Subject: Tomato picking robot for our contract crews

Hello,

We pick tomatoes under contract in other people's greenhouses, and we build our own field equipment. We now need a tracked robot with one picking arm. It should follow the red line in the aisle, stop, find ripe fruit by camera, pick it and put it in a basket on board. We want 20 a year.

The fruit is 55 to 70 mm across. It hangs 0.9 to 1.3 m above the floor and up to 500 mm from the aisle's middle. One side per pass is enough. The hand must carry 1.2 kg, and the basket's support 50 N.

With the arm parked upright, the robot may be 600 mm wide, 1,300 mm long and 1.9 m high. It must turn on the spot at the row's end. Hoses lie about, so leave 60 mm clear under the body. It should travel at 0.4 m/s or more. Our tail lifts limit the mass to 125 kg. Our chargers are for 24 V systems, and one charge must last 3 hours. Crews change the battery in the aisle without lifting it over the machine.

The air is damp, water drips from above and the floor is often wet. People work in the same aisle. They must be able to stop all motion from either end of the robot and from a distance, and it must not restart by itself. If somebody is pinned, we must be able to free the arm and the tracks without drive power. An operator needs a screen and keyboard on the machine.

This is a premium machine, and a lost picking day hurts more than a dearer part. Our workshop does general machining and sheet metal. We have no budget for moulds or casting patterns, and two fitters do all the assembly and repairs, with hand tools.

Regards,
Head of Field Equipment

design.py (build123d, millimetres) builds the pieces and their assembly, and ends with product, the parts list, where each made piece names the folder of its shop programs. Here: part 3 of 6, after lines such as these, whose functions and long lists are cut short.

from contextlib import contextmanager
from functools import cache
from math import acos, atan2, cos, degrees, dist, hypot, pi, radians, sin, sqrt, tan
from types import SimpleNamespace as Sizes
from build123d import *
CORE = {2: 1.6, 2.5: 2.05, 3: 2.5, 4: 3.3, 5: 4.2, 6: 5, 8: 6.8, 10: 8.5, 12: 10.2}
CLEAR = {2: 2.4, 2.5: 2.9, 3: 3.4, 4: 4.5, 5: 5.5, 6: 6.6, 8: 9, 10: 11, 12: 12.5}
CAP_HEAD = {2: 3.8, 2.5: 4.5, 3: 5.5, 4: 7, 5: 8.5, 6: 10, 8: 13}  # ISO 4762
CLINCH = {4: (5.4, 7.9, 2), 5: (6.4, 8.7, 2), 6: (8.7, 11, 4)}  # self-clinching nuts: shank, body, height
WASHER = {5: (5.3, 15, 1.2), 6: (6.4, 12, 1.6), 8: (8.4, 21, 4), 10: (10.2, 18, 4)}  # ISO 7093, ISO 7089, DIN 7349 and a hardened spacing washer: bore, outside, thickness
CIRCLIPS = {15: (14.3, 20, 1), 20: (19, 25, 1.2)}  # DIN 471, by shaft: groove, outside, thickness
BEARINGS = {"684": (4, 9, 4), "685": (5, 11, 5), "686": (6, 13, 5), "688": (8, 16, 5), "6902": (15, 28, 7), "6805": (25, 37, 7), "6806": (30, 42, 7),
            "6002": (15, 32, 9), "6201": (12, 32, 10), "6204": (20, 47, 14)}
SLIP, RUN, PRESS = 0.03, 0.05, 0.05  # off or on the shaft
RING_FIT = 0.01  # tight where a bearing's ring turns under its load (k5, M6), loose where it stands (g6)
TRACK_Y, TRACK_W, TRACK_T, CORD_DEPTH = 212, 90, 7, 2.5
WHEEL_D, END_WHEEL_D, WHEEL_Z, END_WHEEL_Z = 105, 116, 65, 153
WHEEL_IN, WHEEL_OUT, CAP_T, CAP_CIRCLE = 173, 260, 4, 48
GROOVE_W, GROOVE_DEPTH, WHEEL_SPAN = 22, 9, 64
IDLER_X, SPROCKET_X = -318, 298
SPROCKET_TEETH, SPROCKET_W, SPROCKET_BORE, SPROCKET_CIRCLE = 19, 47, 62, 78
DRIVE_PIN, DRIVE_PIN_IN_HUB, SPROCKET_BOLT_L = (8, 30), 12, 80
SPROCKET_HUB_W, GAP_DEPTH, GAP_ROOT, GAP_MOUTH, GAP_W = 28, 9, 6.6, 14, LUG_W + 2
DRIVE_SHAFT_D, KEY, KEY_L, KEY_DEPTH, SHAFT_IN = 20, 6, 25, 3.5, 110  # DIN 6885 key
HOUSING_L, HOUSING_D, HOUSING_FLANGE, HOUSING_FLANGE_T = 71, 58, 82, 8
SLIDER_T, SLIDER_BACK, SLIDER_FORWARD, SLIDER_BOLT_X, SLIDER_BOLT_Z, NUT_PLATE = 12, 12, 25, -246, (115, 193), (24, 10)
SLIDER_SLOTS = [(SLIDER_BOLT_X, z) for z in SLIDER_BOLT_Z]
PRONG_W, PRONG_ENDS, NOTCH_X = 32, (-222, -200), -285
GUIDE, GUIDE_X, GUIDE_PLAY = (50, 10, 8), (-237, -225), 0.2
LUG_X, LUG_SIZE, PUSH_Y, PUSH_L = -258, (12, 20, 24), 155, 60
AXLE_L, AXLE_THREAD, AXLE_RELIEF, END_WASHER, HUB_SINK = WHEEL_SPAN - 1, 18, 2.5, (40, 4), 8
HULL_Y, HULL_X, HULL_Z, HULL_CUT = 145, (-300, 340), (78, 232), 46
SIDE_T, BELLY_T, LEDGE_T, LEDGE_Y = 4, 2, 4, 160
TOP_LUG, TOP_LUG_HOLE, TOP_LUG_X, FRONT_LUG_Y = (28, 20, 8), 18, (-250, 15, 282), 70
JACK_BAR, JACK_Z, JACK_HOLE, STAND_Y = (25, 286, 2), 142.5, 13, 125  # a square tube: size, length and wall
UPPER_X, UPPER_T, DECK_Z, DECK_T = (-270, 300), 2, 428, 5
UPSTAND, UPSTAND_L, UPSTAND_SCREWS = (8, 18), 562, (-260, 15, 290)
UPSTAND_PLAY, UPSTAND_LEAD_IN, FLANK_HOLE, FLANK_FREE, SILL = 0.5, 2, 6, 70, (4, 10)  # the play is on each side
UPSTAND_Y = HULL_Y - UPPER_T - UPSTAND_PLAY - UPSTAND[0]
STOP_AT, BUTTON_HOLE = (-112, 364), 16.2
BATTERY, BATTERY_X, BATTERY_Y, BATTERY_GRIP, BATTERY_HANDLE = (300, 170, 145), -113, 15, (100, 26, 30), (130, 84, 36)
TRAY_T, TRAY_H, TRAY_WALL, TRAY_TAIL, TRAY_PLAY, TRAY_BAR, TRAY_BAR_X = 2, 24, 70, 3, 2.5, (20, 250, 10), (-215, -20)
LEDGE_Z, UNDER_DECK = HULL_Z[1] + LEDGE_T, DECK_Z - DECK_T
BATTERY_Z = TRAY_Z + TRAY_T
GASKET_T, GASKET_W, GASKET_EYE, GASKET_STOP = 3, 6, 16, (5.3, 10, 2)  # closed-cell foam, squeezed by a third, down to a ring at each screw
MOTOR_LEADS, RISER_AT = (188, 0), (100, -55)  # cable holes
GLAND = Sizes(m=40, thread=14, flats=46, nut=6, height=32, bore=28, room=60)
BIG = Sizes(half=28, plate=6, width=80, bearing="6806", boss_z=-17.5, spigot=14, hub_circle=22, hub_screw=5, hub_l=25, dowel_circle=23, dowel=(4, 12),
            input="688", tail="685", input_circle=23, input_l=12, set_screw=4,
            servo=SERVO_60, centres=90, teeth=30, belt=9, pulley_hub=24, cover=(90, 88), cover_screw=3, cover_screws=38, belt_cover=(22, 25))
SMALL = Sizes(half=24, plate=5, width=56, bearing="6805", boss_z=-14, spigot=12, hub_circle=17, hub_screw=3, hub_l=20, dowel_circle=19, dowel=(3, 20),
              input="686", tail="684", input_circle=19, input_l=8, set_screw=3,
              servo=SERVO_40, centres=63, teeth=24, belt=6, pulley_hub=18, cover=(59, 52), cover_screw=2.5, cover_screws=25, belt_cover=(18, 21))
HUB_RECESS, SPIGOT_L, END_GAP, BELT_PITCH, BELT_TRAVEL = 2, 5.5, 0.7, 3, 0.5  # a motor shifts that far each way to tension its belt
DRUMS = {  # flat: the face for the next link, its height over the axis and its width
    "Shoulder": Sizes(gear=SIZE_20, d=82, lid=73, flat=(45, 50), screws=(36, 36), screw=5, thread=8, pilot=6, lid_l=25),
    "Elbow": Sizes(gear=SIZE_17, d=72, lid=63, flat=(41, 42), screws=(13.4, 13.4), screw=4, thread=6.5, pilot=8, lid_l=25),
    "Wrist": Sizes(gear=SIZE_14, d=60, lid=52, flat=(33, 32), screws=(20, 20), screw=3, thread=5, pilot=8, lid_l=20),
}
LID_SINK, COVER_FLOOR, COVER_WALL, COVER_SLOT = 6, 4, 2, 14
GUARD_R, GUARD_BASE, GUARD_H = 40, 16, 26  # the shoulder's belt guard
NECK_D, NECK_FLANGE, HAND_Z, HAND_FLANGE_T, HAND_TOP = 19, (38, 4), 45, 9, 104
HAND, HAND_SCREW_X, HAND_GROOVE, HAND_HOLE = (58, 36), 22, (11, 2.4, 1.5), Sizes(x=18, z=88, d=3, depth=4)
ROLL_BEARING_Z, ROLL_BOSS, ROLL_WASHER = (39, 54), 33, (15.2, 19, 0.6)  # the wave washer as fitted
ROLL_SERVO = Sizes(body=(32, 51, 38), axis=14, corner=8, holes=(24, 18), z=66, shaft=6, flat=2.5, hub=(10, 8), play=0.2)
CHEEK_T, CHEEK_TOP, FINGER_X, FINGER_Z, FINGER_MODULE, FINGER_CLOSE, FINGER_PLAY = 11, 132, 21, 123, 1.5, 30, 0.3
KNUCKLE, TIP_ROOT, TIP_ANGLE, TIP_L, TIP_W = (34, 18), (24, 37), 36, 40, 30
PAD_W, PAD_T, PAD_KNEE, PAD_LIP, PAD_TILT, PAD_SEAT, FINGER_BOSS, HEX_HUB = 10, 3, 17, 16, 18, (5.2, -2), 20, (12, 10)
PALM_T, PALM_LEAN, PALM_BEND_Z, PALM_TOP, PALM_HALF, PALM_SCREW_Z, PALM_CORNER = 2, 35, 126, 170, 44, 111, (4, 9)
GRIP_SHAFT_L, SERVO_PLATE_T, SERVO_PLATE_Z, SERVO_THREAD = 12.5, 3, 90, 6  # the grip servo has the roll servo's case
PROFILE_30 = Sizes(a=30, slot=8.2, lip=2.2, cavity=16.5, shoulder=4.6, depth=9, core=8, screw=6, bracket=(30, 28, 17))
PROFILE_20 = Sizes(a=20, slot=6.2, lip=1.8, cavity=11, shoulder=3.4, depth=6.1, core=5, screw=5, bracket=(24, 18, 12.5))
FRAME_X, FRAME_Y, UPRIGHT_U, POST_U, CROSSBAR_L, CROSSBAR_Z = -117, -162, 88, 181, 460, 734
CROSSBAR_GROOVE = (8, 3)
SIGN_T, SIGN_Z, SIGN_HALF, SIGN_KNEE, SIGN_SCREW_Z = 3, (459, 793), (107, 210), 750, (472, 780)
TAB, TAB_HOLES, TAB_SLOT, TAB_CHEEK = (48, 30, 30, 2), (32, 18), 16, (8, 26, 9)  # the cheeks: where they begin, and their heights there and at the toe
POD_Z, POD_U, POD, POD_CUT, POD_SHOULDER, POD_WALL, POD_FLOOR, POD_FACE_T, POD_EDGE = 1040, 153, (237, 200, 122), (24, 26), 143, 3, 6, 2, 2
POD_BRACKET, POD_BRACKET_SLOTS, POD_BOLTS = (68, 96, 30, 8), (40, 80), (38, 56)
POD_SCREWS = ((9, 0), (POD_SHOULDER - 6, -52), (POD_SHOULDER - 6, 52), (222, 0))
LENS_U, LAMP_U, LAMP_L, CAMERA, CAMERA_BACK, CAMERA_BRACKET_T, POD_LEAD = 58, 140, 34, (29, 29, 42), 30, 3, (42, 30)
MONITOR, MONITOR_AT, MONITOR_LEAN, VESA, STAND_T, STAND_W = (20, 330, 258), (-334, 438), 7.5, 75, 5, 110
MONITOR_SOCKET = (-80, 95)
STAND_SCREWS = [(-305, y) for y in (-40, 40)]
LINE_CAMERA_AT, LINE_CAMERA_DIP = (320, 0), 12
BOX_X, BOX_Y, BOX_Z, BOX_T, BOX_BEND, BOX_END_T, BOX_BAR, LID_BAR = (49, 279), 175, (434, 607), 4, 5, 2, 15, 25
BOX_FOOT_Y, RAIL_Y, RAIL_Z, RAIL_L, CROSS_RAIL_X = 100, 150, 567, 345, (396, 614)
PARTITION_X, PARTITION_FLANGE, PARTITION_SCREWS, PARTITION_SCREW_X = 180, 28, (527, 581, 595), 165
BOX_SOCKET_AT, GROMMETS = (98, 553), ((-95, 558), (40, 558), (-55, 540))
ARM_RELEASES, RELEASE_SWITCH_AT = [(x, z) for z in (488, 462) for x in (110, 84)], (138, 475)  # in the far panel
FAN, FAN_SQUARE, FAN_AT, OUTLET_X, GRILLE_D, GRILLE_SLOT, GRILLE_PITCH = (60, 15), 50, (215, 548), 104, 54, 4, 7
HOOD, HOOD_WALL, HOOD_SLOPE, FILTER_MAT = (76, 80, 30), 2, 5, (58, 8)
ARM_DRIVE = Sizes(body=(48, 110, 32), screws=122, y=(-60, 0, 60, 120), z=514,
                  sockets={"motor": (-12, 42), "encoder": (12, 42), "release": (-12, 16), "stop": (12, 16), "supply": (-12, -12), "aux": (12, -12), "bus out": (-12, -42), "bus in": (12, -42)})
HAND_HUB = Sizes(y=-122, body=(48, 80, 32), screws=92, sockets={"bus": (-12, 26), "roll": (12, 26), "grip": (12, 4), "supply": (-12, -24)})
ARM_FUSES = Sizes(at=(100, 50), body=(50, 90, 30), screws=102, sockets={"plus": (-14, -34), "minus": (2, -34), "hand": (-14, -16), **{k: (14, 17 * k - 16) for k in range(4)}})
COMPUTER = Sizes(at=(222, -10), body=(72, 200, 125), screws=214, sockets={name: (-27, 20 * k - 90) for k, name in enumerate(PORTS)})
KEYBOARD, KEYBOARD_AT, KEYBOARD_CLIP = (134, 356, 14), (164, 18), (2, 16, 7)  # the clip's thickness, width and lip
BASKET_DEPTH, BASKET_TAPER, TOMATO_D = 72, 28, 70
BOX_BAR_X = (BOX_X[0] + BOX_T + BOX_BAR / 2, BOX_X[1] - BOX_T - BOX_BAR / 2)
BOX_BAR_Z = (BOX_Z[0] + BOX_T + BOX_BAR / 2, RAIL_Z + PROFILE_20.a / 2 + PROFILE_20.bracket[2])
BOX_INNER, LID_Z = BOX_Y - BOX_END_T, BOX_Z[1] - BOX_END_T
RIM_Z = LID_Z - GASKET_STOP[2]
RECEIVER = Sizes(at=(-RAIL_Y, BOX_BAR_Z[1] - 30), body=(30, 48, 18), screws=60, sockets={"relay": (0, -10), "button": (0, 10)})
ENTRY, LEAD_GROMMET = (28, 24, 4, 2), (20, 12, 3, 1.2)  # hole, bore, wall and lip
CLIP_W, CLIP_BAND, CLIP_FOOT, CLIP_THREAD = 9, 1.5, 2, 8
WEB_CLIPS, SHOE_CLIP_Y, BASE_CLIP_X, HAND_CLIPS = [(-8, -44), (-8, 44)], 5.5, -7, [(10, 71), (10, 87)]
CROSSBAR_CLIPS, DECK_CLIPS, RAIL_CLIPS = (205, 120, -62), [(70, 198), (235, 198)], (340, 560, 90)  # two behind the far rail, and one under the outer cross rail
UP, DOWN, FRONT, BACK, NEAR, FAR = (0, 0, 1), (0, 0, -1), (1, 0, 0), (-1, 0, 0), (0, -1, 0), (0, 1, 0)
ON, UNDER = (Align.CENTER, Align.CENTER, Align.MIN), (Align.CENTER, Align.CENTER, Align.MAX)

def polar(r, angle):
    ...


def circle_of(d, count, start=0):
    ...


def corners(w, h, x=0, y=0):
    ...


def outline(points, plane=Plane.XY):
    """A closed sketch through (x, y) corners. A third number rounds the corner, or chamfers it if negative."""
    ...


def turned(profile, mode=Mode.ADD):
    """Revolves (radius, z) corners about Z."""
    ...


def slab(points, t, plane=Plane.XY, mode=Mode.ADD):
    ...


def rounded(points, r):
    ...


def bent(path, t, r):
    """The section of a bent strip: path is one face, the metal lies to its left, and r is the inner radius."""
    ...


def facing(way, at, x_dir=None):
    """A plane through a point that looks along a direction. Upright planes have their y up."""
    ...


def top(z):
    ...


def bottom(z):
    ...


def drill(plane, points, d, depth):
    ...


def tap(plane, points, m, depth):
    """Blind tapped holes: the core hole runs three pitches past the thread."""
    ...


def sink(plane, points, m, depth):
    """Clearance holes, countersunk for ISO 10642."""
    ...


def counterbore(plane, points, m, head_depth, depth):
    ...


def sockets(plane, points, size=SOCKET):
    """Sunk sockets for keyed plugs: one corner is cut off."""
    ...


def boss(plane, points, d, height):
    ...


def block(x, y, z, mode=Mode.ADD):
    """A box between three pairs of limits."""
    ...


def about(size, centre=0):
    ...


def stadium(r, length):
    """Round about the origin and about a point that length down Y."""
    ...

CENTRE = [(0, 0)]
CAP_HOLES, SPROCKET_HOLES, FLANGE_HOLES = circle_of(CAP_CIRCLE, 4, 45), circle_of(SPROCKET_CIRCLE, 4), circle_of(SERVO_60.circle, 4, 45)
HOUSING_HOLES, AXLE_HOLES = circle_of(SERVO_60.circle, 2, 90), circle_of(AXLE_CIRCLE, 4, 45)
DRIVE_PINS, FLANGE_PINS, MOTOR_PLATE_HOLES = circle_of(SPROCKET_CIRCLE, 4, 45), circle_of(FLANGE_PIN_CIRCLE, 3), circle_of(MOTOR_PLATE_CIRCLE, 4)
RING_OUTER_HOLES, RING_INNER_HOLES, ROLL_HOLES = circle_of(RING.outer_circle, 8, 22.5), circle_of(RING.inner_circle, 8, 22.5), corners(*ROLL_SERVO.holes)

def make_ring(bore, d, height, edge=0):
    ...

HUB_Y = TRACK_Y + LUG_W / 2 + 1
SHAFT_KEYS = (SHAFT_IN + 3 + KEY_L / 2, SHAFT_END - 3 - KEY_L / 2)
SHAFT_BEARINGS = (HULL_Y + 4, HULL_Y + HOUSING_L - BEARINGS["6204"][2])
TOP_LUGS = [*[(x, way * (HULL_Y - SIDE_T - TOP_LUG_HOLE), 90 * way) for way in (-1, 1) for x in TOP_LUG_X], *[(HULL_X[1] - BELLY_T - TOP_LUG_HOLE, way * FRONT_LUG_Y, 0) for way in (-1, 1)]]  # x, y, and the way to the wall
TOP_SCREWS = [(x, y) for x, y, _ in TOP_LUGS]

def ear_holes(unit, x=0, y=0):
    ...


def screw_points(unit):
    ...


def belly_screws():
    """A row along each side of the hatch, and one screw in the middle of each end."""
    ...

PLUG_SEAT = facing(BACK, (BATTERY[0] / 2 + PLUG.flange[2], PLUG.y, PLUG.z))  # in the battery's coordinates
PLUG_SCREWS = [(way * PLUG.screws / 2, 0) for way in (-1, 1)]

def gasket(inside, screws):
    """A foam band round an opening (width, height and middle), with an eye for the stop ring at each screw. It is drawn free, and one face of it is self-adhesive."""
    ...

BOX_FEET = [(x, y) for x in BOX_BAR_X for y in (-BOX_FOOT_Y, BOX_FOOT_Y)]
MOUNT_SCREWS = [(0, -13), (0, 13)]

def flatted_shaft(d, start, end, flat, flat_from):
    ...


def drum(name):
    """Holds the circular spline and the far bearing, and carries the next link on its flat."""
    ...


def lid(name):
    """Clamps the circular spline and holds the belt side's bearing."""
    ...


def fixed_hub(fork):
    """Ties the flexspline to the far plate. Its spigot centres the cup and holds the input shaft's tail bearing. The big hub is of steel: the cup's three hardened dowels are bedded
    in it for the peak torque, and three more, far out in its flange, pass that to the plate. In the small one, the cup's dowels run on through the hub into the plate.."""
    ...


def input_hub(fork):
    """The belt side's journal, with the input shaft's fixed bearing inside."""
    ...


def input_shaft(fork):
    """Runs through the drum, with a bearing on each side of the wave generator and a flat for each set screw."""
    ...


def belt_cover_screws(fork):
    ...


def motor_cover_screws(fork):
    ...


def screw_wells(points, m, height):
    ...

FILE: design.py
def motor_cover(fork):
    """A cup over the motor's tail. The slot in its far side is open at the rim, so it slides on over the plugged cable."""
    (d, length), window = fork.cover, fork.servo.frame + 1 + 2 * BELT_TRAVEL
    with BuildPart() as cover:
        turned([(0, 0), (d / 2, 0), (d / 2, length, d / 16), (0, length)])
        turned([(0, 2), (d / 2 - 2, 2), (d / 2 - 2, length - 2, d / 16 - 2), (0, length - 2)], Mode.SUBTRACT)
        slab(rounded(corners(window, window), -5), 2, mode=Mode.SUBTRACT)
        boss(top(0), motor_cover_screws(fork), CAP_HEAD[fork.cover_screw] + 3.4, length - 1)
        drill(top(length), motor_cover_screws(fork), CAP_HEAD[fork.cover_screw] + 1, length - COVER_FLOOR)
        drill(top(COVER_FLOOR), motor_cover_screws(fork), CLEAR[fork.cover_screw], COVER_FLOOR)
        end = length / 3 + COVER_SLOT / 2 + 1
        slab([(-COVER_SLOT / 2, 0), (COVER_SLOT / 2, 0), (COVER_SLOT / 2, end, 4), (-COVER_SLOT / 2, end, 4)], d / 2, Plane.YZ, Mode.SUBTRACT)
    return cover.part


def belt_cover(fork, r, height):
    """Its roof stands 2 mm or more clear of the shafts' ends."""
    with BuildPart() as cover:
        slab(stadium(r, fork.centres), height)
        fillet(cover.edges().group_by(Axis.Z)[-1], 2 * COVER_WALL)
        slab(stadium(r - COVER_WALL, fork.centres), height - COVER_WALL, mode=Mode.SUBTRACT)
        fillet(cover.edges().filter_by_position(Axis.Z, height - COVER_WALL - 0.01, height - COVER_WALL + 0.01), COVER_WALL)
        screw_wells(belt_cover_screws(fork), 3, height)
    return cover.part


@cache
def make_guard_frame():
    """The dark rim under the shoulder's belt cover."""
    with BuildPart() as frame:
        slab(stadium(GUARD_R - 0.5, BIG.centres), GUARD_BASE)
        slab(stadium(GUARD_R - 2.5, BIG.centres), GUARD_BASE, mode=Mode.SUBTRACT)
        block(about(2 * GUARD_R - 3), about(30, -BIG.centres / 2), (GUARD_BASE - 2, GUARD_BASE))
        boss(top(0), belt_cover_screws(BIG), 9.5, GUARD_BASE)
        drill(top(GUARD_BASE), belt_cover_screws(BIG), CLEAR[3], GUARD_BASE)
    return frame.part


@cache
def make_shoulder_drum():
    return drum("Shoulder")


@cache
def make_shoulder_lid():
    return lid("Shoulder")


@cache
def make_elbow_drum():
    return drum("Elbow")


@cache
def make_elbow_lid():
    return lid("Elbow")


@cache
def make_wrist_drum():
    return drum("Wrist")


@cache
def make_wrist_lid():
    return lid("Wrist")


@cache
def make_fixed_hub():
    return fixed_hub(BIG)


@cache
def make_wrist_fixed_hub():
    return fixed_hub(SMALL)


@cache
def make_input_hub():
    return input_hub(BIG)


@cache
def make_wrist_input_hub():
    return input_hub(SMALL)


@cache
def make_input_shaft():
    return input_shaft(BIG)


@cache
def make_wrist_input_shaft():
    return input_shaft(SMALL)


@cache
def make_motor_cover():
    return motor_cover(BIG)


@cache
def make_wrist_motor_cover():
    return motor_cover(SMALL)


@cache
def make_shoulder_belt_cover():
    return belt_cover(BIG, GUARD_R, GUARD_H)


@cache
def make_elbow_belt_cover():
    return belt_cover(BIG, *BIG.belt_cover)


@cache
def make_wrist_belt_cover():
    return belt_cover(SMALL, *SMALL.belt_cover)


# ================================================================ hand: Z is the height over the wrist's axis
HAND_FLANGE_TOP = HAND_Z + HAND_FLANGE_T
ROLL_TOP = ROLL_BEARING_Z[1] + BEARINGS["6902"][2]
ROLL_BOSS_Z = (ROLL_BEARING_Z[0] - 1, ROLL_TOP - 0.5)
NECK_CLIP_Z, NECK_TOP, NECK_SOCKET, NECK_ROOM = ROLL_TOP + ROLL_WASHER[2], ROLL_SERVO.z - 1.5, (ROLL_SERVO.hub[0] + RUN, ROLL_SERVO.hub[1] + 0.5), 23
HAND_SCREWS, HAND_SCREW_Z, ROLL_SCREW_Z = [(-HAND_SCREW_X, 0), (HAND_SCREW_X, 0)], HAND_TOP - 28, ROLL_SERVO.z - 2.3
CHEEK_Y = CHEEK_T - HAND[1] / 2
PALM_SCREWS, SERVO_PLATE_SCREWS = [(-FINGER_X, PALM_SCREW_Z), (FINGER_X, PALM_SCREW_Z)], [(-23, 96), (23, 96)]


@cache
def make_neck():
    """Stands on the wrist's drum, and the hand turns about it. The roll servo's hub floats in its hexagon socket, so the servo bears torque alone."""
    d, (flange, t), (groove, _, clip), (flats, depth) = DRUMS["Wrist"], NECK_FLANGE, CIRCLIPS[15], NECK_SOCKET
    z, pilot, r = d.flat[0], (d.pilot - SLIP) / 2, (BEARINGS["6902"][0] - RING_FIT) / 2
    with BuildPart() as neck:
        turned([(0, z - 3), (pilot, z - 3, -0.4), (pilot, z), (flange / 2, z, -0.3), (flange / 2, z + t, -0.5), (NECK_D / 2, z + t), (NECK_D / 2, ROLL_BEARING_Z[0]), (r, ROLL_BEARING_Z[0]),
                (r, NECK_CLIP_Z - 0.1), (groove / 2, NECK_CLIP_Z - 0.1), (groove / 2, NECK_CLIP_Z + clip), (r, NECK_CLIP_Z + clip), (r, NECK_TOP, -0.4), (0, NECK_TOP)])
        drill(top(NECK_TOP), CENTRE, ROLL_SERVO.hub[0], depth + 2)
        slab(circle_of(flats / cos(pi / 6), 6), depth, top(NECK_TOP - depth), Mode.SUBTRACT)
        sink(top(z + t), corners(*d.screws), 3, t)
    return neck.part


@cache
def make_hand_flange():
    """One bore holds both roll bearings, 15 mm from middle to middle; the upper boss centres the hand's body."""
    (low, high), ring = ROLL_BOSS_Z, BEARINGS["6902"][1]
    with BuildPart() as flange:
        slab(rounded(corners(HAND[0] + 4, HAND[1] + 6), 3), HAND_FLANGE_T, top(HAND_Z))
        boss(top(low), CENTRE, ROLL_BOSS - SLIP, high - low)
        drill(top(high), CENTRE, ring - RING_FIT, high - ROLL_BEARING_Z[0])
        drill(top(high), CENTRE, ring - 3, high - low)
        with Locations(top(high)):
            Cone((ring - RING_FIT) / 2, (ring - RING_FIT) / 2 + 0.4, 0.4, align=UNDER, mode=Mode.SUBTRACT)
        drill(top(HAND_FLANGE_TOP), HAND_SCREWS, 4, HAND_FLANGE_T)
    return flange.part


def make_roll_spacer(outer):
    """A matched pair between the roll bearings' rings."""
    (low, high), (bore, ring, width) = ROLL_BEARING_Z, BEARINGS["6902"]
    return make_ring(*((ring - 3, ring - 0.1) if outer else (bore + 0.1, bore + 3)), high - low - width)


def roll_servo_outline(play=0):
    (w, length, _), s = ROLL_SERVO.body, ROLL_SERVO
    x, head, tail = w / 2 + play, -s.axis - play, length - s.axis
    return [(-x, head, s.corner), (x, head, s.corner), (x, tail, 3), (-x, tail, 3)]

@cache
def make_hand_body():
    """The roll servo drops into a pocket that is open at the back, where its socket is. The front cheek carries the fingers' pins and the palm."""
    under, hole = bottom(HAND_FLANGE_TOP), HAND_HOLE
    front, rear, side = facing(NEAR, (0, -HAND[1] / 2, 0)), facing(FAR, (0, HAND[1] / 2, 0)), facing(BACK, (-HAND[0] / 2, 0, 0))
    with BuildPart() as body:
        block(about(HAND[0]), about(HAND[1]), (HAND_FLANGE_TOP, CHEEK_TOP))
        block(about(HAND[0]), (CHEEK_Y, HAND[1]), (HAND_TOP, CHEEK_TOP), Mode.SUBTRACT)
        slab(roll_servo_outline(ROLL_SERVO.play), CHEEK_TOP - ROLL_SERVO.z, top(ROLL_SERVO.z), Mode.SUBTRACT)
        drill(under, CENTRE, ROLL_BOSS, ROLL_TOP + 0.1 - HAND_FLANGE_TOP)
        drill(under, CENTRE, NECK_ROOM, ROLL_SERVO.z - HAND_FLANGE_TOP)
        counterbore(under, ROLL_HOLES, 2.5, ROLL_SCREW_Z - HAND_FLANGE_TOP, ROLL_SERVO.z - HAND_FLANGE_TOP)
        counterbore(top(HAND_TOP), HAND_SCREWS, 4, HAND_TOP - HAND_SCREW_Z, HAND_TOP - HAND_FLANGE_TOP)
        for way in (-1, 1):
            block(about(HAND_GROOVE[1], way * HAND_GROOVE[0]), (-HAND[1], HAND_GROOVE[2] - HAND[1] / 2), (HAND_FLANGE_TOP, CHEEK_TOP), Mode.SUBTRACT)
        drill(front, [(-hole.x, hole.z), (hole.x, hole.z)], hole.d, hole.depth)
        drill(front, [(-FINGER_X, FINGER_Z), (FINGER_X, FINGER_Z)], 5, CHEEK_T)
        drill(front, PALM_SCREWS, 3, CHEEK_T)
        tap(rear, SERVO_PLATE_SCREWS, 3, 6)
        tap(side, [(-y, z) for y, z in HAND_CLIPS], 4, CLIP_THREAD)
    return body.part


@cache
def make_roll_servo():
    """Z = 0 is its output face."""
    s, (_, length, high) = ROLL_SERVO, ROLL_SERVO.body
    with BuildPart() as servo:
        slab(roll_servo_outline(), high)
        drill(bottom(0), CENTRE, s.shaft + 0.4, 8.2)
        drill(bottom(0), ROLL_HOLES, 2.5, SERVO_THREAD)
        sockets(facing(FAR, (0, length - s.axis, high / 3)), CENTRE, 8)
    return servo.part


@cache
def make_roll_shaft():
    s = ROLL_SERVO
    return flatted_shaft(s.shaft, -8, s.z - NECK_TOP + s.hub[1], s.flat, 1)


def sector(phase):
    """The corners of a finger's teeth, which face -X and stay in mesh while it closes."""
    teeth, r = round(2 * FINGER_X / FINGER_MODULE), FINGER_X
    base, root, tip = r * cos(radians(20)), r - 1.25 * FINGER_MODULE, r + FINGER_MODULE
    involute = lambda at: degrees(tan(acos(min(base / at, 1))) - acos(min(base / at, 1)))
    half = lambda at: 90 / teeth - degrees(0.06 / r) + involute(r) - involute(at)
    flank = [root, base, (base + r) / 2, r, (r + tip) / 2, tip]
    points = []
    for k in range(-4, 2 if phase < 0.5 else 1):
        middle = 180 + (k + phase) * 360 / teeth
        points += [polar(at, middle - half(at)) for at in flank] + [polar(at, middle + half(at)) for at in flank[::-1]]
    return points


def tip_frame():
    """X runs along a finger's tip, and Y toward the fruit."""
    return Pos(*TIP_ROOT) * Rot(0, 0, 90 - TIP_ANGLE)


def finger(phase, driven):
    """About its pivot, opening toward +X; Z = 0 is the hand's middle plane. Its tip is a V, with a pad on each flank."""
    tip = lambda x, y: tuple((tip_frame() * Pos(x, y)).position)[:2]
    way = 1 if driven else -1
    ends = sorted((way * (CHEEK_Y + FINGER_PLAY), way * (HAND[1] / 2 - FINGER_PLAY)))
    plane, (w, floor), rim = top(-6), PAD_SEAT, TIP_W * tan(radians(PAD_TILT))
    with BuildPart() as part:
        slab([*sector(phase), (-2, -9, 3), (9, -7, 6), (KNUCKLE[0] + 5, KNUCKLE[1] - 2, 8), (*tip(2, -10), 4), tip(TIP_L - 8, -4), tip(-2, -1), (KNUCKLE[0] - 11, KNUCKLE[1] + 3, 4), (2, 11, 4)], 12, plane)
        slab([tip(-2, 2), tip(-2, -5), (*tip(TIP_L, -5), 2), tip(TIP_L, 2)], TIP_W, top(-TIP_W / 2))
        slab([(floor, -w), (floor + rim, -w - TIP_W), (floor + rim, w + TIP_W), (floor, w)], TIP_L + 2, Plane(tip_frame() * Plane.YZ.offset(-2).location), Mode.SUBTRACT)
        boss(top(ends[0]), CENTRE, FINGER_BOSS, ends[1] - ends[0])
        if driven:
            drill(bottom(ends[0]), CENTRE, 5.2, 10)
            slab(circle_of((HEX_HUB[0] + 0.2) / cos(pi / 6), 6), HEX_HUB[1], top(ends[1] - HEX_HUB[1]), Mode.SUBTRACT)
        else:
            drill(top(ends[1]), CENTRE, 5.2, ends[1] - ends[0])
    return part.part


@cache
def make_driven_finger():
    return finger(0.25, True)


@cache
def make_idle_finger():
    return finger(0.75, False)


@cache
def make_finger_pad():
    """Rises toward the tip, so that the pads close behind a fruit of 50 to 80 mm, and stand nearly parallel on one of 100 mm."""
    with BuildPart() as pad:
        slab([(0, 0), (TIP_L, 0), (TIP_L, PAD_LIP, 2), (PAD_KNEE, PAD_T, 25), (0, PAD_T, 1)], PAD_W)
    return pad.part


@cache
def make_hex_hub(flats, length):
    """For a servo's 6 mm D shaft."""
    with BuildPart() as hub:
        slab(circle_of(flats / cos(pi / 6), 6), length)
        drill(top(length), CENTRE, ROLL_SERVO.shaft + SLIP, length)
        block(about(4), (ROLL_SERVO.flat + SLIP, ROLL_SERVO.shaft / 2 + 1), (0, length))
    return hub.part


@cache
def make_palm():
    """A fan that leans away from the fruit. Z = 0 lies on the cheek, and Y runs up the hand."""
    lean = Pos(0, PALM_BEND_Z, PALM_T) * Rot(PALM_LEAN, 0, 0) * Pos(0, 0, -PALM_T)
    reach, half = (PALM_TOP - PALM_BEND_Z) / cos(radians(PALM_LEAN)), HAND[0] / 2
    start = PALM_T * tan(radians(PALM_LEAN / 2))
    root = [(HAND_TOP, 0), (PALM_BEND_Z + start, 0), tuple((lean * Pos(0, 4)).position)[1:]]
    with BuildPart() as palm:
        slab(bent(root, PALM_T, PALM_T), 2 * half, Plane.YZ.offset(-half))
        slab([(half, 4), (PALM_HALF, reach - 20, 5), (18, reach, 30), (-18, reach, 30), (-PALM_HALF, reach - 20, 5), (-half, 4)], PALM_T, Plane(lean))
        for way in (-1, 1):
            slab([(way * half, HAND_TOP), (way * (half - PALM_CORNER[0]), HAND_TOP), (way * half, HAND_TOP + PALM_CORNER[1])], PALM_T, mode=Mode.SUBTRACT)
        drill(top(PALM_T), PALM_SCREWS, CLEAR[3], PALM_T)
    return palm.part


GRIP_HOLES, GRIP_SOCKET = corners(*ROLL_SERVO.holes[::-1], -FINGER_X, FINGER_Z), ROLL_SERVO.body[1] / 2 - ROLL_SERVO.axis


@cache
def make_servo_plate():
    """The rear cheek, seen from the front. It bridges the roll servo, and the grip servo lies across it."""
    t, face, half, leg = SERVO_PLATE_T, top(SERVO_PLATE_T), HAND[0] / 2, ROLL_SERVO.body[0] / 2 + 1
    low, arch, high, ear = SERVO_PLATE_Z, HAND_TOP + 1, FINGER_Z + ROLL_SERVO.body[0] / 2 + 1, -FINGER_X - ROLL_SERVO.axis
    with BuildPart() as plate:
        slab(rounded([(-half, low), (-leg, low), (-leg, arch), (leg, arch), (leg, low), (half, low), (half, CHEEK_TOP), (0, high), (ear, high), (ear, arch), (-half, arch - 6)], 2), t)
        drill(face, SERVO_PLATE_SCREWS, CLEAR[3], t)
        drill(face, [(-FINGER_X, FINGER_Z)], 8.5, t)
        drill(face, GRIP_HOLES, CLEAR[2.5], t)
    return plate.part


@cache
def make_grip_servo():
    """Z = 0 is its output face, and its socket is at the back."""
    s, high = ROLL_SERVO, ROLL_SERVO.body[2]
    with BuildPart() as servo:
        slab(roll_servo_outline(), high)
        drill(bottom(0), CENTRE, s.shaft + 0.4, 8.2)
        drill(bottom(0), ROLL_HOLES, 2.5, SERVO_THREAD)
        sockets(top(high), [(0, GRIP_SOCKET)], 8)
    return servo.part


@cache
def make_grip_shaft():
    return flatted_shaft(ROLL_SERVO.shaft, -8, GRIP_SHAFT_L, ROLL_SERVO.flat, SERVO_PLATE_T)


# ================================================================ frame, sign and pods
def profile_section(p):
    a, floor = p.a / 2, p.cavity / 2 - p.depth + p.shoulder
    half = [(p.slot / 2, a), (p.slot / 2, a - p.lip), (p.cavity / 2, a - p.lip), (p.cavity / 2, a - p.shoulder), (floor, a - p.depth)]
    side = [(a, a - 1), (a - 1, a), *half, *[(-x, y) for x, y in half[::-1]]]
    return [(x * c - y * s, x * s + y * c) for c, s in ((1, 0), (0, 1), (-1, 0), (0, -1)) for x, y in side]


def profile(p, length, tapped=(), crossed=()):
    """A slotted profile along Z, with tapped ends and cross holes along X."""
    with BuildPart() as part:
        slab(profile_section(p), length)
        drill(top(length), CENTRE, CORE[p.core], length)
        for z in tapped:
            drill(top(z) if z else bottom(0), CENTRE, p.core, 3 * p.core)
        for z in crossed:
            drill(facing(FRONT, (p.a / 2, 0, z)), CENTRE, CLEAR[p.core], p.a)
    return part.part


UPRIGHT_L = CROSSBAR_Z - PROFILE_30.a / 2 - DECK_Z
POST_Z = CROSSBAR_Z + PROFILE_30.a / 2
CROSS_RAIL_L = 2 * RAIL_Y - PROFILE_20.a
CROSSBAR_HOLES = [CROSSBAR_L / 2 + way * u for way in (-1, 1) for u in (UPRIGHT_U, POST_U)]
RAIL_HOLES = [x - BOX_X[1] for x in CROSS_RAIL_X]


@cache
def make_upright():
    return profile(PROFILE_30, UPRIGHT_L, tapped=(0, UPRIGHT_L))


@cache
def make_crossbar():
    """Solid, since a push on a pod twists it; the groove in its face matches the posts."""
    a, gusset = PROFILE_30.a, POST_U + PROFILE_30.a / 2 + PROFILE_30.bracket[2]
    with BuildPart() as bar:
        block(about(a), about(a), (0, CROSSBAR_L))
        block(about(CROSSBAR_GROOVE[0]), (a / 2 - CROSSBAR_GROOVE[1], a), (0, CROSSBAR_L), Mode.SUBTRACT)
        drill(facing(FRONT, (a / 2, 0, 0)), [(0, z) for z in CROSSBAR_HOLES], CLEAR[8], a)
        tap(facing(FRONT, (a / 2, 0, CROSSBAR_L / 2)), [(0, -gusset), (0, gusset)], 6, 10)
        tap(facing(NEAR, (0, -a / 2, CROSSBAR_L / 2)), [(0, u) for u in CROSSBAR_CLIPS], 4, CLIP_THREAD)
    return bar.part


@cache
def make_post():
    return profile(PROFILE_30, POD_Z - POST_Z, tapped=(0,))


@cache
def make_basket_rail():
    return profile(PROFILE_20, RAIL_L, crossed=RAIL_HOLES)


@cache
def make_cross_rail():
    return profile(PROFILE_20, CROSS_RAIL_L, tapped=(0, CROSS_RAIL_L))


SIGN_SCREWS = [(way * u, z) for way in (-1, 1) for u, z in zip((UPRIGHT_U, POST_U), SIGN_SCREW_Z)]


@cache
def make_sign():
    half = [(SIGN_HALF[0], SIGN_Z[0]), (SIGN_HALF[1], SIGN_KNEE), (SIGN_HALF[1], SIGN_Z[1])]
    with BuildPart() as sign:
        slab(rounded([*half, *[(-x, z) for x, z in half[::-1]]], 3), SIGN_T)
        drill(top(SIGN_T), SIGN_SCREWS, CLEAR[6], SIGN_T)
    return sign.part


def angle_bracket(foot, high, width, t, foot_holes, wall_holes, d):
    """Legs along X and Z."""
    with BuildPart() as bracket:
        slab(bent([(0, high), (0, 0), (foot, 0)], t, t * 1.25 if t > 2 else t), width, Plane.XZ.offset(-width / 2))
        drill(top(t), foot_holes, d[0], t)
        drill(facing(FRONT, (t, 0, 0)), wall_holes, d[1], t)
    return bracket.part


@cache
def make_foot_tab():
    """An angle along X and Z, with a slot in its foot and a sloping cheek folded up on each side."""
    (foot, high, width, t), (start, heel, toe) = TAB, TAB_CHEEK
    flat = width - 4 * t - 2
    with BuildPart() as tab:
        slab(bent([(-width / 2, heel), (-width / 2, 0), (width / 2, 0), (width / 2, heel)], t, t), foot - start, Plane.YZ.offset(start))
        slab([(start + t, heel), (foot, toe), (foot, heel)], width, Plane.XZ.offset(-width / 2), Mode.SUBTRACT)
        slab(bent([(0, high), (0, 0), (foot, 0)], t, t), flat, Plane.XZ.offset(-flat / 2))
        slab(rounded(corners(TAB_SLOT, CLEAR[5], TAB_HOLES[0]), CLEAR[5] / 2), t, mode=Mode.SUBTRACT)
        drill(facing(FRONT, (t, 0, 0)), [(0, TAB_HOLES[1])], CLEAR[6], t)
    return tab.part


@cache
def make_pod_bracket():
    return angle_bracket(*POD_BRACKET, [(x, 0) for x in POD_BOLTS], [(0, z) for z in POD_BRACKET_SLOTS], (CLEAR[5], CLEAR[6]))


CAMERA_SCREWS, CAMERA_WALL_SCREWS = [(CAMERA_BACK + 8, 0), (CAMERA_BACK + 32, 0)], [(-8, 18), (8, 18)]


@cache
def make_camera_bracket():
    """Holds the camera behind its window in the pod's face."""
    return angle_bracket(CAMERA_BACK + CAMERA[2], 26, 30, CAMERA_BRACKET_T, CAMERA_SCREWS, CAMERA_WALL_SCREWS, (CLEAR[3], 3))


def pod_outline(wall=0):
    """From the inner end toward the point, about the pod's middle height."""
    length, _, high = POD
    h, slope = high / 2, atan2(high / 2, length - POD_SHOULDER)
    half = [(wall, h - POD_CUT[1] - wall * 0.41), (POD_CUT[0] + wall * 0.41, h - wall), (POD_SHOULDER - wall * tan(slope / 2), h - wall)]
    r = 5 - wall
    return [*rounded(half, r), (length + 2 - wall / sin(slope), 0, 2.5 - wall / 2), *rounded([(x, -y) for x, y in half[::-1]], r)]


POD_BOLT_U = [POST_U + PROFILE_30.a / 2 + x - POD_U for x in POD_BOLTS]


def pod(hand):
    """Z = 0 is the open end, which faces the crop."""
    depth = POD[1] - POD_FACE_T
    with BuildPart() as shell:
        slab(pod_outline(), depth)
        fillet(shell.edges().group_by(Axis.Z)[-1], POD_EDGE)
        slab(pod_outline(POD_WALL), depth - POD_WALL, mode=Mode.SUBTRACT)
        block((POD_CUT[0], POD_SHOULDER), (1 - POD[2] / 2, POD_FLOOR - POD[2] / 2), (0, depth - POD_EDGE))
        boss(top(0), POD_SCREWS, 14, 14)
        drill(bottom(0), [(x, -y) for x, y in POD_SCREWS], 2.3, 11)
        floor = facing(NEAR, (0, -POD[2] / 2, POD[1] / 2 - POD_FACE_T))
        drill(floor, [(u, 0) for u in POD_BOLT_U], CLEAR[5], POD_FLOOR)
        drill(floor, [(POD_LEAD[0], -POD_LEAD[1])], LEAD_GROMMET[0], POD_FLOOR)
        drill(floor.offset(-LEAD_GROMMET[2]), [(POD_LEAD[0], -POD_LEAD[1])], LEAD_GROMMET[0] + 8, POD_FLOOR)
        if hand < 0:
            mirror(about=Plane.YZ, mode=Mode.REPLACE)
    return shell.part


@cache
def make_front_pod():
    return pod(1)


@cache
def make_rear_pod():
    return pod(-1)


@cache
def make_pod_face():
    """Carries the camera and the lamp."""
    face = top(POD_FACE_T)
    with BuildPart() as plate:
        slab(pod_outline(), POD_FACE_T)
        drill(face, POD_SCREWS, CLEAR[3], POD_FACE_T)
        drill(face, [(LENS_U, 0)], 30, POD_FACE_T)
        drill(face, [(LAMP_U, 0)], 30.3, POD_FACE_T)
        drill(face, [(LENS_U + x, way * (CAMERA[1] / 2 + z)) for x, z in CAMERA_WALL_SCREWS for way in (-1, 1)], CLEAR[3], POD_FACE_T)
    return plate.part


@cache
def make_camera():
    """A 29 mm machine vision camera and its lens. Z = 0 is its base, and it looks along -X."""
    w, h, length = CAMERA
    with BuildPart() as camera:
        block((CAMERA_BACK, CAMERA_BACK + length), about(w), (0, h))
        boss(facing(BACK, (CAMERA_BACK, 0, h / 2)), CENTRE, 28, CAMERA_BACK - 1)
        drill(facing(BACK, (1, 0, h / 2)), CENTRE, 22, 2)
        drill(bottom(0), CAMERA_SCREWS, 3, 6)
        sockets(facing(FRONT, (CAMERA_BACK + length, 0, h / 2)), CENTRE)
    return camera.part


@cache
def make_lamp():
    with BuildPart() as lamp:
        turned([(0, -LAMP_L), (15, -LAMP_L), (15, 0), (22, 0), (22, 5, -1), (18, 5), (18, 3.5), (0, 3.5)])
    return lamp.part


MONITOR_HOLES = corners(VESA, VESA, 0, MONITOR[2] / 2)


@cache
def make_monitor():
    """Z = 0 is its back, with the VESA 75 holes; Y rises from its lower edge."""
    t, w, h = MONITOR
    with BuildPart() as monitor:
        slab(rounded(corners(w, h, 0, h / 2), 4), t, top(-t))
        slab(corners(w - 26, h - 30, 0, h / 2), 1.5, top(-t), Mode.SUBTRACT)
        drill(top(0), MONITOR_HOLES, 4, 8)
        sockets(top(0), [MONITOR_SOCKET])
    return monitor.part


MONITOR_PLACE = Pos(MONITOR_AT[0], 0, MONITOR_AT[1]) * Rot(0, MONITOR_LEAN, 0) * facing(FRONT, (0, 0, 0)).location


@cache
def make_monitor_stand():
    """Takes the monitor by its VESA 75 holes."""
    heel = MONITOR_AT[0] - (MONITOR_AT[1] - DECK_Z) * tan(radians(MONITOR_LEAN))
    tip = (MONITOR_PLACE * Pos(0, MONITOR[2] / 2 + VESA / 2 + 12)).position
    with BuildPart() as stand:
        slab(bent([(tip.X, tip.Z), (heel, DECK_Z), (STAND_SCREWS[0][0] + 25, DECK_Z)], STAND_T, STAND_T), STAND_W, Plane.XZ.offset(-STAND_W / 2))
        drill(Plane(MONITOR_PLACE).offset(STAND_T), MONITOR_HOLES, CLEAR[4], STAND_T)
        drill(top(DECK_Z + STAND_T), STAND_SCREWS, CLEAR[5], STAND_T)
    return stand.part


BALL = Vector(32, 0, 46)
LINE_CAMERA_PLANE = facing((cos(radians(LINE_CAMERA_DIP)), 0, -sin(radians(LINE_CAMERA_DIP))), BALL + Vector(0, 0, 8)).offset(16)


@cache
def make_ball_head():
    """A foot with its wing screw, a slanted stem, a locked ball and an M6 stud."""
    with BuildPart() as mount:
        slab(rounded(corners(22, 38), 8), 4)
        boss(top(0), CENTRE, 16, 16)
        boss(facing(FRONT, (0, 0, 10)), CENTRE, 7, 26)
        slab([(22, 6), (33, 1, 2), (31, 10), (33, 19, 2), (22, 14)], 4, Plane.XZ.offset(-2))
        boss(Plane((0, 0, 12), z_dir=BALL - Vector(0, 0, 12)), CENTRE, 10, (BALL - Vector(0, 0, 12)).length)
        with Locations(BALL + Vector(0, 0, 3)):
            Sphere(11)
        boss(LINE_CAMERA_PLANE.offset(-14), CENTRE, 11, 14)
        boss(LINE_CAMERA_PLANE, CENTRE, 6, 7)
        drill(top(4), MOUNT_SCREWS, CLEAR[4], 4)
    return mount.part


@cache
def make_line_camera():
    with BuildPart() as camera:
        turned([(0, 9), (3, 9), (3, 0), (17, 0, 6), (17, 30), (19, 30), (19, 44), (16, 44), (16, 39), (0, 40)])
    return camera.part


# ================================================================ control box and basket
BOX_CORNERS = [(x, z) for x in BOX_BAR_X for z in BOX_BAR_Z]
LOWER_GUSSET_Z = RAIL_Z - PROFILE_20.a / 2 - PROFILE_20.bracket[2]
VENTS, HOOD_SCREWS = [FAN_AT, (OUTLET_X, FAN_AT[1])], corners(FAN_SQUARE, FAN_SQUARE)
FAN_HOLES, OUTLET_HOLES = (corners(FAN_SQUARE, FAN_SQUARE, *at) for at in VENTS)


@cache
def make_box_floor():
    face = top(BOX_T)
    with BuildPart() as floor:
        slab(corners(BOX_X[1] - BOX_X[0] - 2 * BOX_T, 2 * BOX_INNER, sum(BOX_X) / 2), BOX_T)
        drill(face, BOX_FEET, CLEAR[5], BOX_T)
        drill(face, [RISER_AT], GLAND.room - 4, BOX_T)
        drill(face, screw_points(COMPUTER) + screw_points(ARM_FUSES), 4, BOX_T)
    return floor.part


def corner_bar(lid):
    """One in each long corner of the box, along Z. The upper ones rise to the rim."""
    high = RIM_Z - BOX_BAR_Z[1] if lid else BOX_BAR / 2
    face, screws = facing(FAR, (0, high, 0)), [(0, -BOX_FOOT_Y), (0, BOX_FOOT_Y)]
    with BuildPart() as bar:
        block(about(BOX_BAR), (high - (LID_BAR if lid else BOX_BAR), high), (-BOX_INNER, BOX_INNER))
        tap(top(BOX_INNER), CENTRE, 4, 10)
        tap(bottom(-BOX_INNER), CENTRE, 4, 10)
        drill(facing(FRONT, (BOX_BAR / 2, 0, 0)), [(0, -RAIL_Y), (0, RAIL_Y)], 5, BOX_BAR)
        if lid:
            tap(face, screws, 4, 10)
        else:
            drill(face, screws, CLEAR[5], BOX_BAR)
    return bar.part


@cache
def make_box_bar():
    return corner_bar(False)


@cache
def make_lid_bar():
    return corner_bar(True)


def box_wall(clinch_nuts, entries=()):
    """Drawn in y and z."""
    face = top(BOX_T)
    with BuildPart() as wall:
        slab([(-BOX_INNER, BOX_Z[0]), (BOX_INNER, BOX_Z[0]), (BOX_INNER, RIM_Z), (-BOX_INNER, RIM_Z)], BOX_T)
        drill(face, [(y, z) for y in (-RAIL_Y, RAIL_Y) for z in BOX_BAR_Z], CLEAR[5], BOX_T)
        drill(face, clinch_nuts, CLINCH[5][0], BOX_T)
        if entries:
            drill(face, entries, ENTRY[0], BOX_T)
    return wall.part


FRONT_NUTS, REAR_NUTS = [(y, LOWER_GUSSET_Z) for y in (-RAIL_Y, RAIL_Y)], ear_holes(RECEIVER, *RECEIVER.at)[:1]


@cache
def make_box_front():
    return box_wall(FRONT_NUTS)


@cache
def make_box_rear():
    return box_wall(REAR_NUTS, GROMMETS)


@cache
def make_box_lid():
    """Lifts off with no lead on it; every socket in the box is reached from above."""
    with BuildPart() as plate:
        slab(rounded(corners(BOX_X[1] - BOX_X[0], 2 * BOX_Y, sum(BOX_X) / 2), 1), BOX_END_T)
        drill(top(BOX_END_T), BOX_FEET, CLEAR[4], BOX_END_T)
    return plate.part


@cache
def make_lid_gasket():
    """Lies on the edges of all four walls."""
    return gasket((BOX_X[1] - BOX_X[0] - 2 * GASKET_W, 2 * (BOX_Y - GASKET_W), sum(BOX_X) / 2, 0), BOX_FEET)


def box_panel(near):
    face = top(BOX_END_T)
    with BuildPart() as panel:
        slab(rounded([(BOX_X[0], BOX_Z[0]), (BOX_X[1], BOX_Z[0]), (BOX_X[1], RIM_Z), (BOX_X[0], RIM_Z)], 1), BOX_END_T)
        drill(face, [*BOX_CORNERS, *[(PARTITION_SCREW_X, z) for z in PARTITION_SCREWS]], CLEAR[4], BOX_END_T)
        if near:
            drill(face, [BOX_SOCKET_AT], 12.2, BOX_END_T)
        else:  # the brake release buttons and their switch, the fan's grille and the air outlet
            drill(face, [*ARM_RELEASES, RELEASE_SWITCH_AT], BUTTON_HOLE, BOX_END_T)
            drill(face, FAN_HOLES, CLEAR[4], BOX_END_T)
            drill(face, OUTLET_HOLES, CLINCH[4][0], BOX_END_T)
            for x, z in VENTS:
                for rung in (GRILLE_PITCH * k for k in range(-3, 4)):
                    slab(rounded(corners(2 * round(sqrt(GRILLE_D**2 / 4 - rung**2)), GRILLE_SLOT, x, z + rung), GRILLE_SLOT / 2), BOX_END_T, mode=Mode.SUBTRACT)
    return panel.part


@cache
def make_near_panel():
    return box_panel(True)


@cache
def make_far_panel():
    return box_panel(False)


@cache
def make_rain_hood():
    """Z = 0 is bedded in sealant on the far panel, and Y is up. It is open only downward, and a ring with a cross holds the filter mat on the grille."""
    (w, high, deep), t, (mat, mat_t) = HOOD, HOOD_WALL, FILTER_MAT
    with BuildPart() as hood:
        for wall, low, mode in ((0, -high / 2, Mode.ADD), (t, -high, Mode.SUBTRACT)):
            side = [(low, 0), (high / 2 - wall, 0), (high / 2 - wall - HOOD_SLOPE, deep - wall, 2 * t - wall), (low, deep - wall)]
            slab(side, w - 2 * wall, Plane.YZ.offset(wall - w / 2), mode)
        boss(top(0), CENTRE, mat + 3 * t, mat_t + t)
        drill(top(mat_t + t), CENTRE, mat, mat_t + t)
        for bar in ((mat + t, t), (t, mat + t)):
            slab(corners(*bar), t, top(mat_t))
        screw_wells(HOOD_SCREWS, 4, deep)
    return hood.part


@cache
def make_filter_mat():
    with BuildPart() as mat:
        boss(top(0), CENTRE, *FILTER_MAT)
    return mat.part


@cache
def make_partition():
    """Carries the arm's drives, with a hand's width in front of their sockets."""
    x, (low, high) = PARTITION_X + BOX_T, about(ARM_DRIVE.screws + 16, ARM_DRIVE.z)
    lip, notch, face = x - PARTITION_FLANGE, BOX_INNER - 23, facing(BACK, (PARTITION_X, 0, ARM_DRIVE.z))
    with BuildPart() as wall:
        slab(bent([(lip, -BOX_INNER), (x, -BOX_INNER), (x, BOX_INNER), (lip, BOX_INNER)], BOX_T, BOX_BEND), RIM_Z - 1 - low, top(low))
        slab([(-notch, LID_Z), (-notch, high, 6), (notch, high, 6), (notch, LID_Z)], BOX_T, Plane.YZ.offset(PARTITION_X), Mode.SUBTRACT)
        drill(facing(NEAR, (0, -BOX_INNER, 0)), [(PARTITION_SCREW_X, z) for z in PARTITION_SCREWS], 4, 2 * BOX_INNER)
        drill(face, [*[hole for y in ARM_DRIVE.y for hole in ear_holes(ARM_DRIVE, -y)], *ear_holes(HAND_HUB, -HAND_HUB.y)], 4, BOX_T)
    return wall.part


@cache
def make_keyboard_clip():
    """Held by a screw of the box's lid. It is bent 0.3 mm low, so that it presses on the keyboard's rim, and is drawn sprung."""
    (t, width, lip), edge = KEYBOARD_CLIP, BOX_BAR_X[1] - KEYBOARD_AT[0] - KEYBOARD[0] / 2
    heel = edge - t - 0.5
    with BuildPart() as clip:
        slab(bent([(-width / 2, 0), (heel, 0), (heel, KEYBOARD[2]), (edge + lip, KEYBOARD[2])], t, t), width, Plane.XZ.offset(-width / 2))
        drill(top(t), CENTRE, CLEAR[4], t)
    return clip.part


@cache
def make_keyboard():  # its keys are all alike
    w, length, h = KEYBOARD
    with BuildPart() as keyboard:
        slab(rounded(corners(w, length), 6), h)
        with Locations((0, 0, h)), GridLocations(20, 19, 6, 18):
            Box(15, 16, 4, align=ON)
    return keyboard.part


BASKET = (CROSS_RAIL_X[1] - CROSS_RAIL_X[0] - PROFILE_20.a - 2, CROSS_RAIL_L - 2)


@cache
def make_basket():
    """A slatted basket; Z = 0 is the underside of its rim."""
    w, length = BASKET
    with BuildPart() as basket:
        for wall, mode in ((0, Mode.ADD), (2, Mode.SUBTRACT)):
            loft([outline(corners(w - 2 * wall - cut, length - 2 * wall - cut), top(z)).face() for cut, z in ((2 * BASKET_TAPER, wall - BASKET_DEPTH), (0, 0))], ruled=True, mode=mode)
        slab(rounded(corners(w + 20, length + 20), 10), 3)
        slab(corners(w - 4, length - 4), 3, mode=Mode.SUBTRACT)
        for z in ((-54, -34), (-28, -8)):
            with Locations((0, 0, sum(z) / 2)):
                with GridLocations(26, 0, 5, 1):
                    Box(20, length, z[1] - z[0], mode=Mode.SUBTRACT)
                with GridLocations(0, 26, 1, 8):
                    Box(w, 20, z[1] - z[0], mode=Mode.SUBTRACT)
    return basket.part


@cache
def make_tomato():
    r = TOMATO_D / 2
    with BuildPart() as tomato:
        Sphere(r)
        with Locations((0, 0, r + 7)):
            Sphere(10, mode=Mode.SUBTRACT)
    return tomato.part


# ================================================================ places and order of assembly
# Screws in metal that have no lock nut, and all set screws, go in with medium threadlocker. The strain wave sets are packed with grease.
# Their screws are of class 12.9, on degreased faces: M3 at 2 N m, and M5 at 9 N m (10 kN), which the clamp discs and the waist's 7075 flange bear.
# The wheels' nuts take 25 N m, and the sprockets' only 2 N m, for the acetal's sake. The waist's sleeve and the box's upright seams are bedded in sealant.
# The sign's screws go in dry, for the acrylic's sake: they have a nylon patch, and take only 0.5 N m over its drag.
# The dowels of flexsplines and fixed hubs go into the next piece wet with retaining compound, which sets hard in their play; aluminium takes an activator first.
# Dowels are m6 in reamed holes, and clinch nuts bite into their sheet; both are drawn at their nominal size
places, bodies, joins, benches = {}, {"chassis": []}, [], [[]]
joints, couples, drives, stops, springs = [], [], [], [], []


def where(frame):
    return frame.location if isinstance(frame, Plane) else frame


def out(frame, sign=1):
    """The way that a frame's Z points."""
    return tuple(round(v, 6) + 0.0 for v in Plane(where(frame)).z_dir * sign)


def place(name, frame, body="chassis"):
    places.setdefault(name, []).append(where(frame))
    copy = f"{name}-{len(places[name])}"
    bodies.setdefault(body, []).append(copy)
    return copy


def step(copies, way=UP, travel=60, **how):
    benches[-1].append({"put": list(copies), **(how or ({"from": way, "travel": travel} if benches[-1] else {}))})


def put(name, frame, way=UP, travel=60, body="chassis", **joined):
    """Places a copy as the next step; weld=, press= and so on name what it is joined to."""
    copy = place(name, frame, body)
    step([copy], way, travel)
    joins.extend([copy, other, kind] for kind, others in joined.items() for other in ([others] if isinstance(others, str) else others))
    return copy


def several(name, frame, points, travel, body="chassis", way=None, **joined):
    copies = [place(name, where(frame) * Pos(*p), body) for p in points]
    step(copies, way or out(frame), travel)
    joins.extend([copy, other, kind] for kind, other in joined.items() for copy in copies)
    return copies


def screws(kind, m, length, frame, points=CENTRE, body="chassis"):
    return several(f"{kind} screw {'ST' if kind == 'Tapping' else 'M'}{m}x{length}", frame, points, length + 2, body)


@contextmanager
def group(name, way=UP, travel=60, **how):
    """What is put inside is built on the bench, and then goes in as one."""
    benches.append([])
    yield
    steps = benches.pop()
    benches[-1].append({"group": name, "steps": steps})
    step(["@" + name], way, travel, **how)


def bearing(name, frame, sign, travel, outer_body, inner_body, seat=None, shaft=None):
    rings = place(f"Bearing {name} outer ring", frame, outer_body), place(f"Bearing {name} inner ring", frame, inner_body)
    step(rings, out(frame, sign), travel)
    joins.extend([ring, other, "press"] for ring, other in zip(rings, (seat, shaft)) if other)
    return rings


def hinge(name, on, frame, sign=1, **more):
    joints.append({"name": name, "type": "hinge", "on": on, "moves": name, "at": tuple(round(v, 4) for v in where(frame).position), "axis": out(frame, sign), **more})


def rise(frame, z):
    return where(frame) * Pos(0, 0, z)


def flip(frame, z=0):
    return where(frame) * bottom(z).location


def outward(side, x, y, z):
    """On the near (-1) or far (1) side, looking away from the hull."""
    return Plane((x, side * y, z), FRONT, (0, side, 0)).location


def beside(side, y, t):
    """For a plate of thickness t drawn in x and z, with its inner face at y."""
    return Plane.XZ.offset(y if side < 0 else -y - t)


def from_inside(name, frame):
    """A nut or screw on a side wall's inner face; the hull is still open at the top."""
    put(name, frame, out(frame), 25)

def fit_lower_hull():
    belly = put("Belly", Pos())
    sides = {s: put("Hull side", beside(s, HULL_Y - SIDE_T, SIDE_T), (0, s, 0), 20, weld=belly) for s in (-1, 1)}
    for s, side in sides.items():
        put("Tensioner lug", Plane((LUG_X, s * HULL_Y, END_WHEEL_Z), (0, s, 0), FRONT), (0, s, 0), 20, weld=side)
        for x, z, way in zip(GUIDE_X, SLIDER_BOLT_Z, (-1, 1)):
            put("Slider guide", outward(s, x, HULL_Y, z + way * (PRONG_W / 2 + GUIDE_PLAY + GUIDE[1] / 2)), (0, s, 0), 20, weld=side)
        put("Nut plate", beside(s, HULL_Y - SIDE_T - NUT_PLATE[1], NUT_PLATE[1]), UP, 140, weld=side)
    for end, x in zip((-1, 1), HULL_X):
        put("Jacking bar", Pos(x + end * JACK_BAR[0] / 2, 0, JACK_Z), (end, 0, 0), 20, weld=[belly, *sides.values()])
    for x, y, way in TOP_LUGS:
        put("Top lug", Pos(x, y, HULL_Z[1] - TOP_LUG[2]) * Rot(0, 0, way), UP, 20, weld=sides[way // 90] if way else belly)
    several("Clinch nut M5", top(HULL_Z[0] + BELLY_T), belly_screws(), 10, press=belly)


def fit_hull_top():
    battery = Pos(BATTERY_X, BATTERY_Y, BATTERY_Z)
    with group("hull top", UP, 20):
        ledge = put("Hull top", top(HULL_Z[1]))
        for s in (-1, 1):
            put("Upstand", Pos(0, 0, LEDGE_Z + UPSTAND[1] / 2) * beside(s, UPSTAND_Y, UPSTAND[0]).location, UP, 20, weld=ledge)
        several("Sill", top(LEDGE_Z), [(x, 0) for x in about(UPSTAND_L - SILL[0], sum(UPPER_X) / 2)], 20, weld=ledge)
        bars = several("Tray bar", top(LEDGE_Z), [(x, 0) for x in TRAY_BAR_X], 20, weld=ledge)
        put("Battery tray", battery, UP, 20, weld=bars)
    screws("Button", 6, 12, top(LEDGE_Z), TOP_SCREWS)
    put("Battery plug", battery * PLUG_SEAT.location, BACK, 30)
    screws("Cap", 4, 8, flip(battery * PLUG_SEAT.location, -TRAY_T), PLUG_SCREWS)


def fit_wheel(name, kind, cap, spacer, size, frame, on, turn):
    spun, way, width = frame * Rot(0, 0, turn), out(frame), BEARINGS[size][2]
    with group(name, way, 90):
        hub = put(kind, spun, body=name)
        bearing(size, frame, -1, 15, name, on, hub)
        put(spacer, rise(frame, width), way, 80, on)
        bearing(size, rise(frame, WHEEL_SPAN - width), 1, 35, name, on, hub)
    put("Washer M10", rise(frame, WHEEL_SPAN), way, 30, on)
    put("Lock nut M10", rise(frame, WHEEL_SPAN + WASHER[10][2]), way, 30, on)
    put(cap, rise(spun, WHEEL_OUT - CAP_T - WHEEL_IN), way, 20, name)
    screws("Button", 5, 16, rise(spun, WHEEL_OUT - WHEEL_IN), CAP_HOLES, name)
    hinge(name, on, Plane(frame.position, z_dir=FAR))
    return hub


def fit_drive(s, side):
    way, name, centre = (0, s, 0), f"{side} drive", outward(s, SPROCKET_X, 0, END_WHEEL_Z)
    flange = rise(centre, HULL_Y - SIDE_T)
    key_at = [centre * facing(FRONT, (DRIVE_SHAFT_D / 2 - KEY_DEPTH, 0, z)).location for z in SHAFT_KEYS]
    with group(f"{side} sprocket bearing", way, 50):
        housing = put("Bearing housing", rise(centre, HULL_Y))
        shaft = f"Sprocket shaft-{len(places.get('Sprocket shaft', [])) + 1}"
        bearing("6204", rise(centre, SHAFT_BEARINGS[0]), -1, 25, "chassis", name, housing, shaft)
        put("Sprocket shaft", centre, way, 110, name)
        bearing("6204", rise(centre, SHAFT_BEARINGS[1]), 1, 55, "chassis", name, housing, shaft)
        clip = place("Circlip 20", rise(centre, SHAFT_BEARINGS[0] - CIRCLIPS[20][2]), name)
        step([clip], in_place="opened")
        for at in key_at:
            put("Key 6x6x25", at, FRONT, 10, name)
    screws("Cap", 5, 12, rise(centre, HULL_Y + HOUSING_FLANGE_T), HOUSING_HOLES)
    unit = place("Track gearmotor", flange), place("Track gearmotor output", flange, name)
    step(unit, path=[(0, -s * 39, 0), (-100, 0, 0), (0, 0, -110)])  # through the belly's hatch
    screws("Cap", 5, 20, rise(centre, HULL_Y + HOUSING_FLANGE_T), FLANGE_HOLES)
    with group(f"{side} sprocket", way, 80):
        hub, inner_face = put("Sprocket hub", rise(centre, HUB_Y), body=name), flip(centre, HUB_Y - SPROCKET_W)
        several("Dowel {}x{}".format(*DRIVE_PIN), flip(centre, HUB_Y + DRIVE_PIN_IN_HUB), DRIVE_PINS, 20, name, press=hub)
        sprocket = put("Sprocket", rise(centre, HUB_Y - SPROCKET_W), out(inner_face), 25, name)
        screws("Cap", 6, SPROCKET_BOLT_L, rise(centre, HUB_Y + SPROCKET_HUB_W - HUB_SINK), SPROCKET_HOLES, name)
        several("Washer M6", inner_face, SPROCKET_HOLES, 20, name)
        several("Lock nut M6", rise(inner_face, WASHER[6][2]), SPROCKET_HOLES, 20, name)
    put("End washer", rise(centre, HUB_Y + SPROCKET_HUB_W), way, 15, name)
    screws("Button", 8, 16, rise(centre, HUB_Y + SPROCKET_HUB_W + END_WASHER[1]), body=name)
    hinge(name, "chassis", Plane((SPROCKET_X, s * TRACK_Y, END_WHEEL_Z), z_dir=FAR))
    drives.append({"joint": name, "by": unit, "rated": 25, "peak": 70, "speed": 450, "brake": True})
    return sprocket


def fit_tensioner(s, side):
    way, push = (0, s, 0), facing(FRONT, (NOTCH_X, s * PUSH_Y, END_WHEEL_Z), UP)
    with group(f"{side} tensioner", way, 30):
        put("Idler slider", beside(s, HULL_Y, SLIDER_T))
        put("Idler axle", outward(s, IDLER_X, WHEEL_IN, END_WHEEL_Z), way, 15)
        screws("Sunk", 6, 20, flip(outward(s, IDLER_X, HULL_Y, END_WHEEL_Z)), AXLE_HOLES)
    for x, z in SLIDER_SLOTS:
        bolt = outward(s, x, HULL_Y + SLIDER_T, z)
        put("Washer M8", bolt, way, 10)
        screws("Cap", 8, 30, rise(bolt, WASHER[8][2]))
    put("Nut M8", rise(push, LUG_X + LUG_SIZE[0] - NOTCH_X), FRONT, 15)
    screws("Hex", 8, PUSH_L, rise(push, PUSH_L))
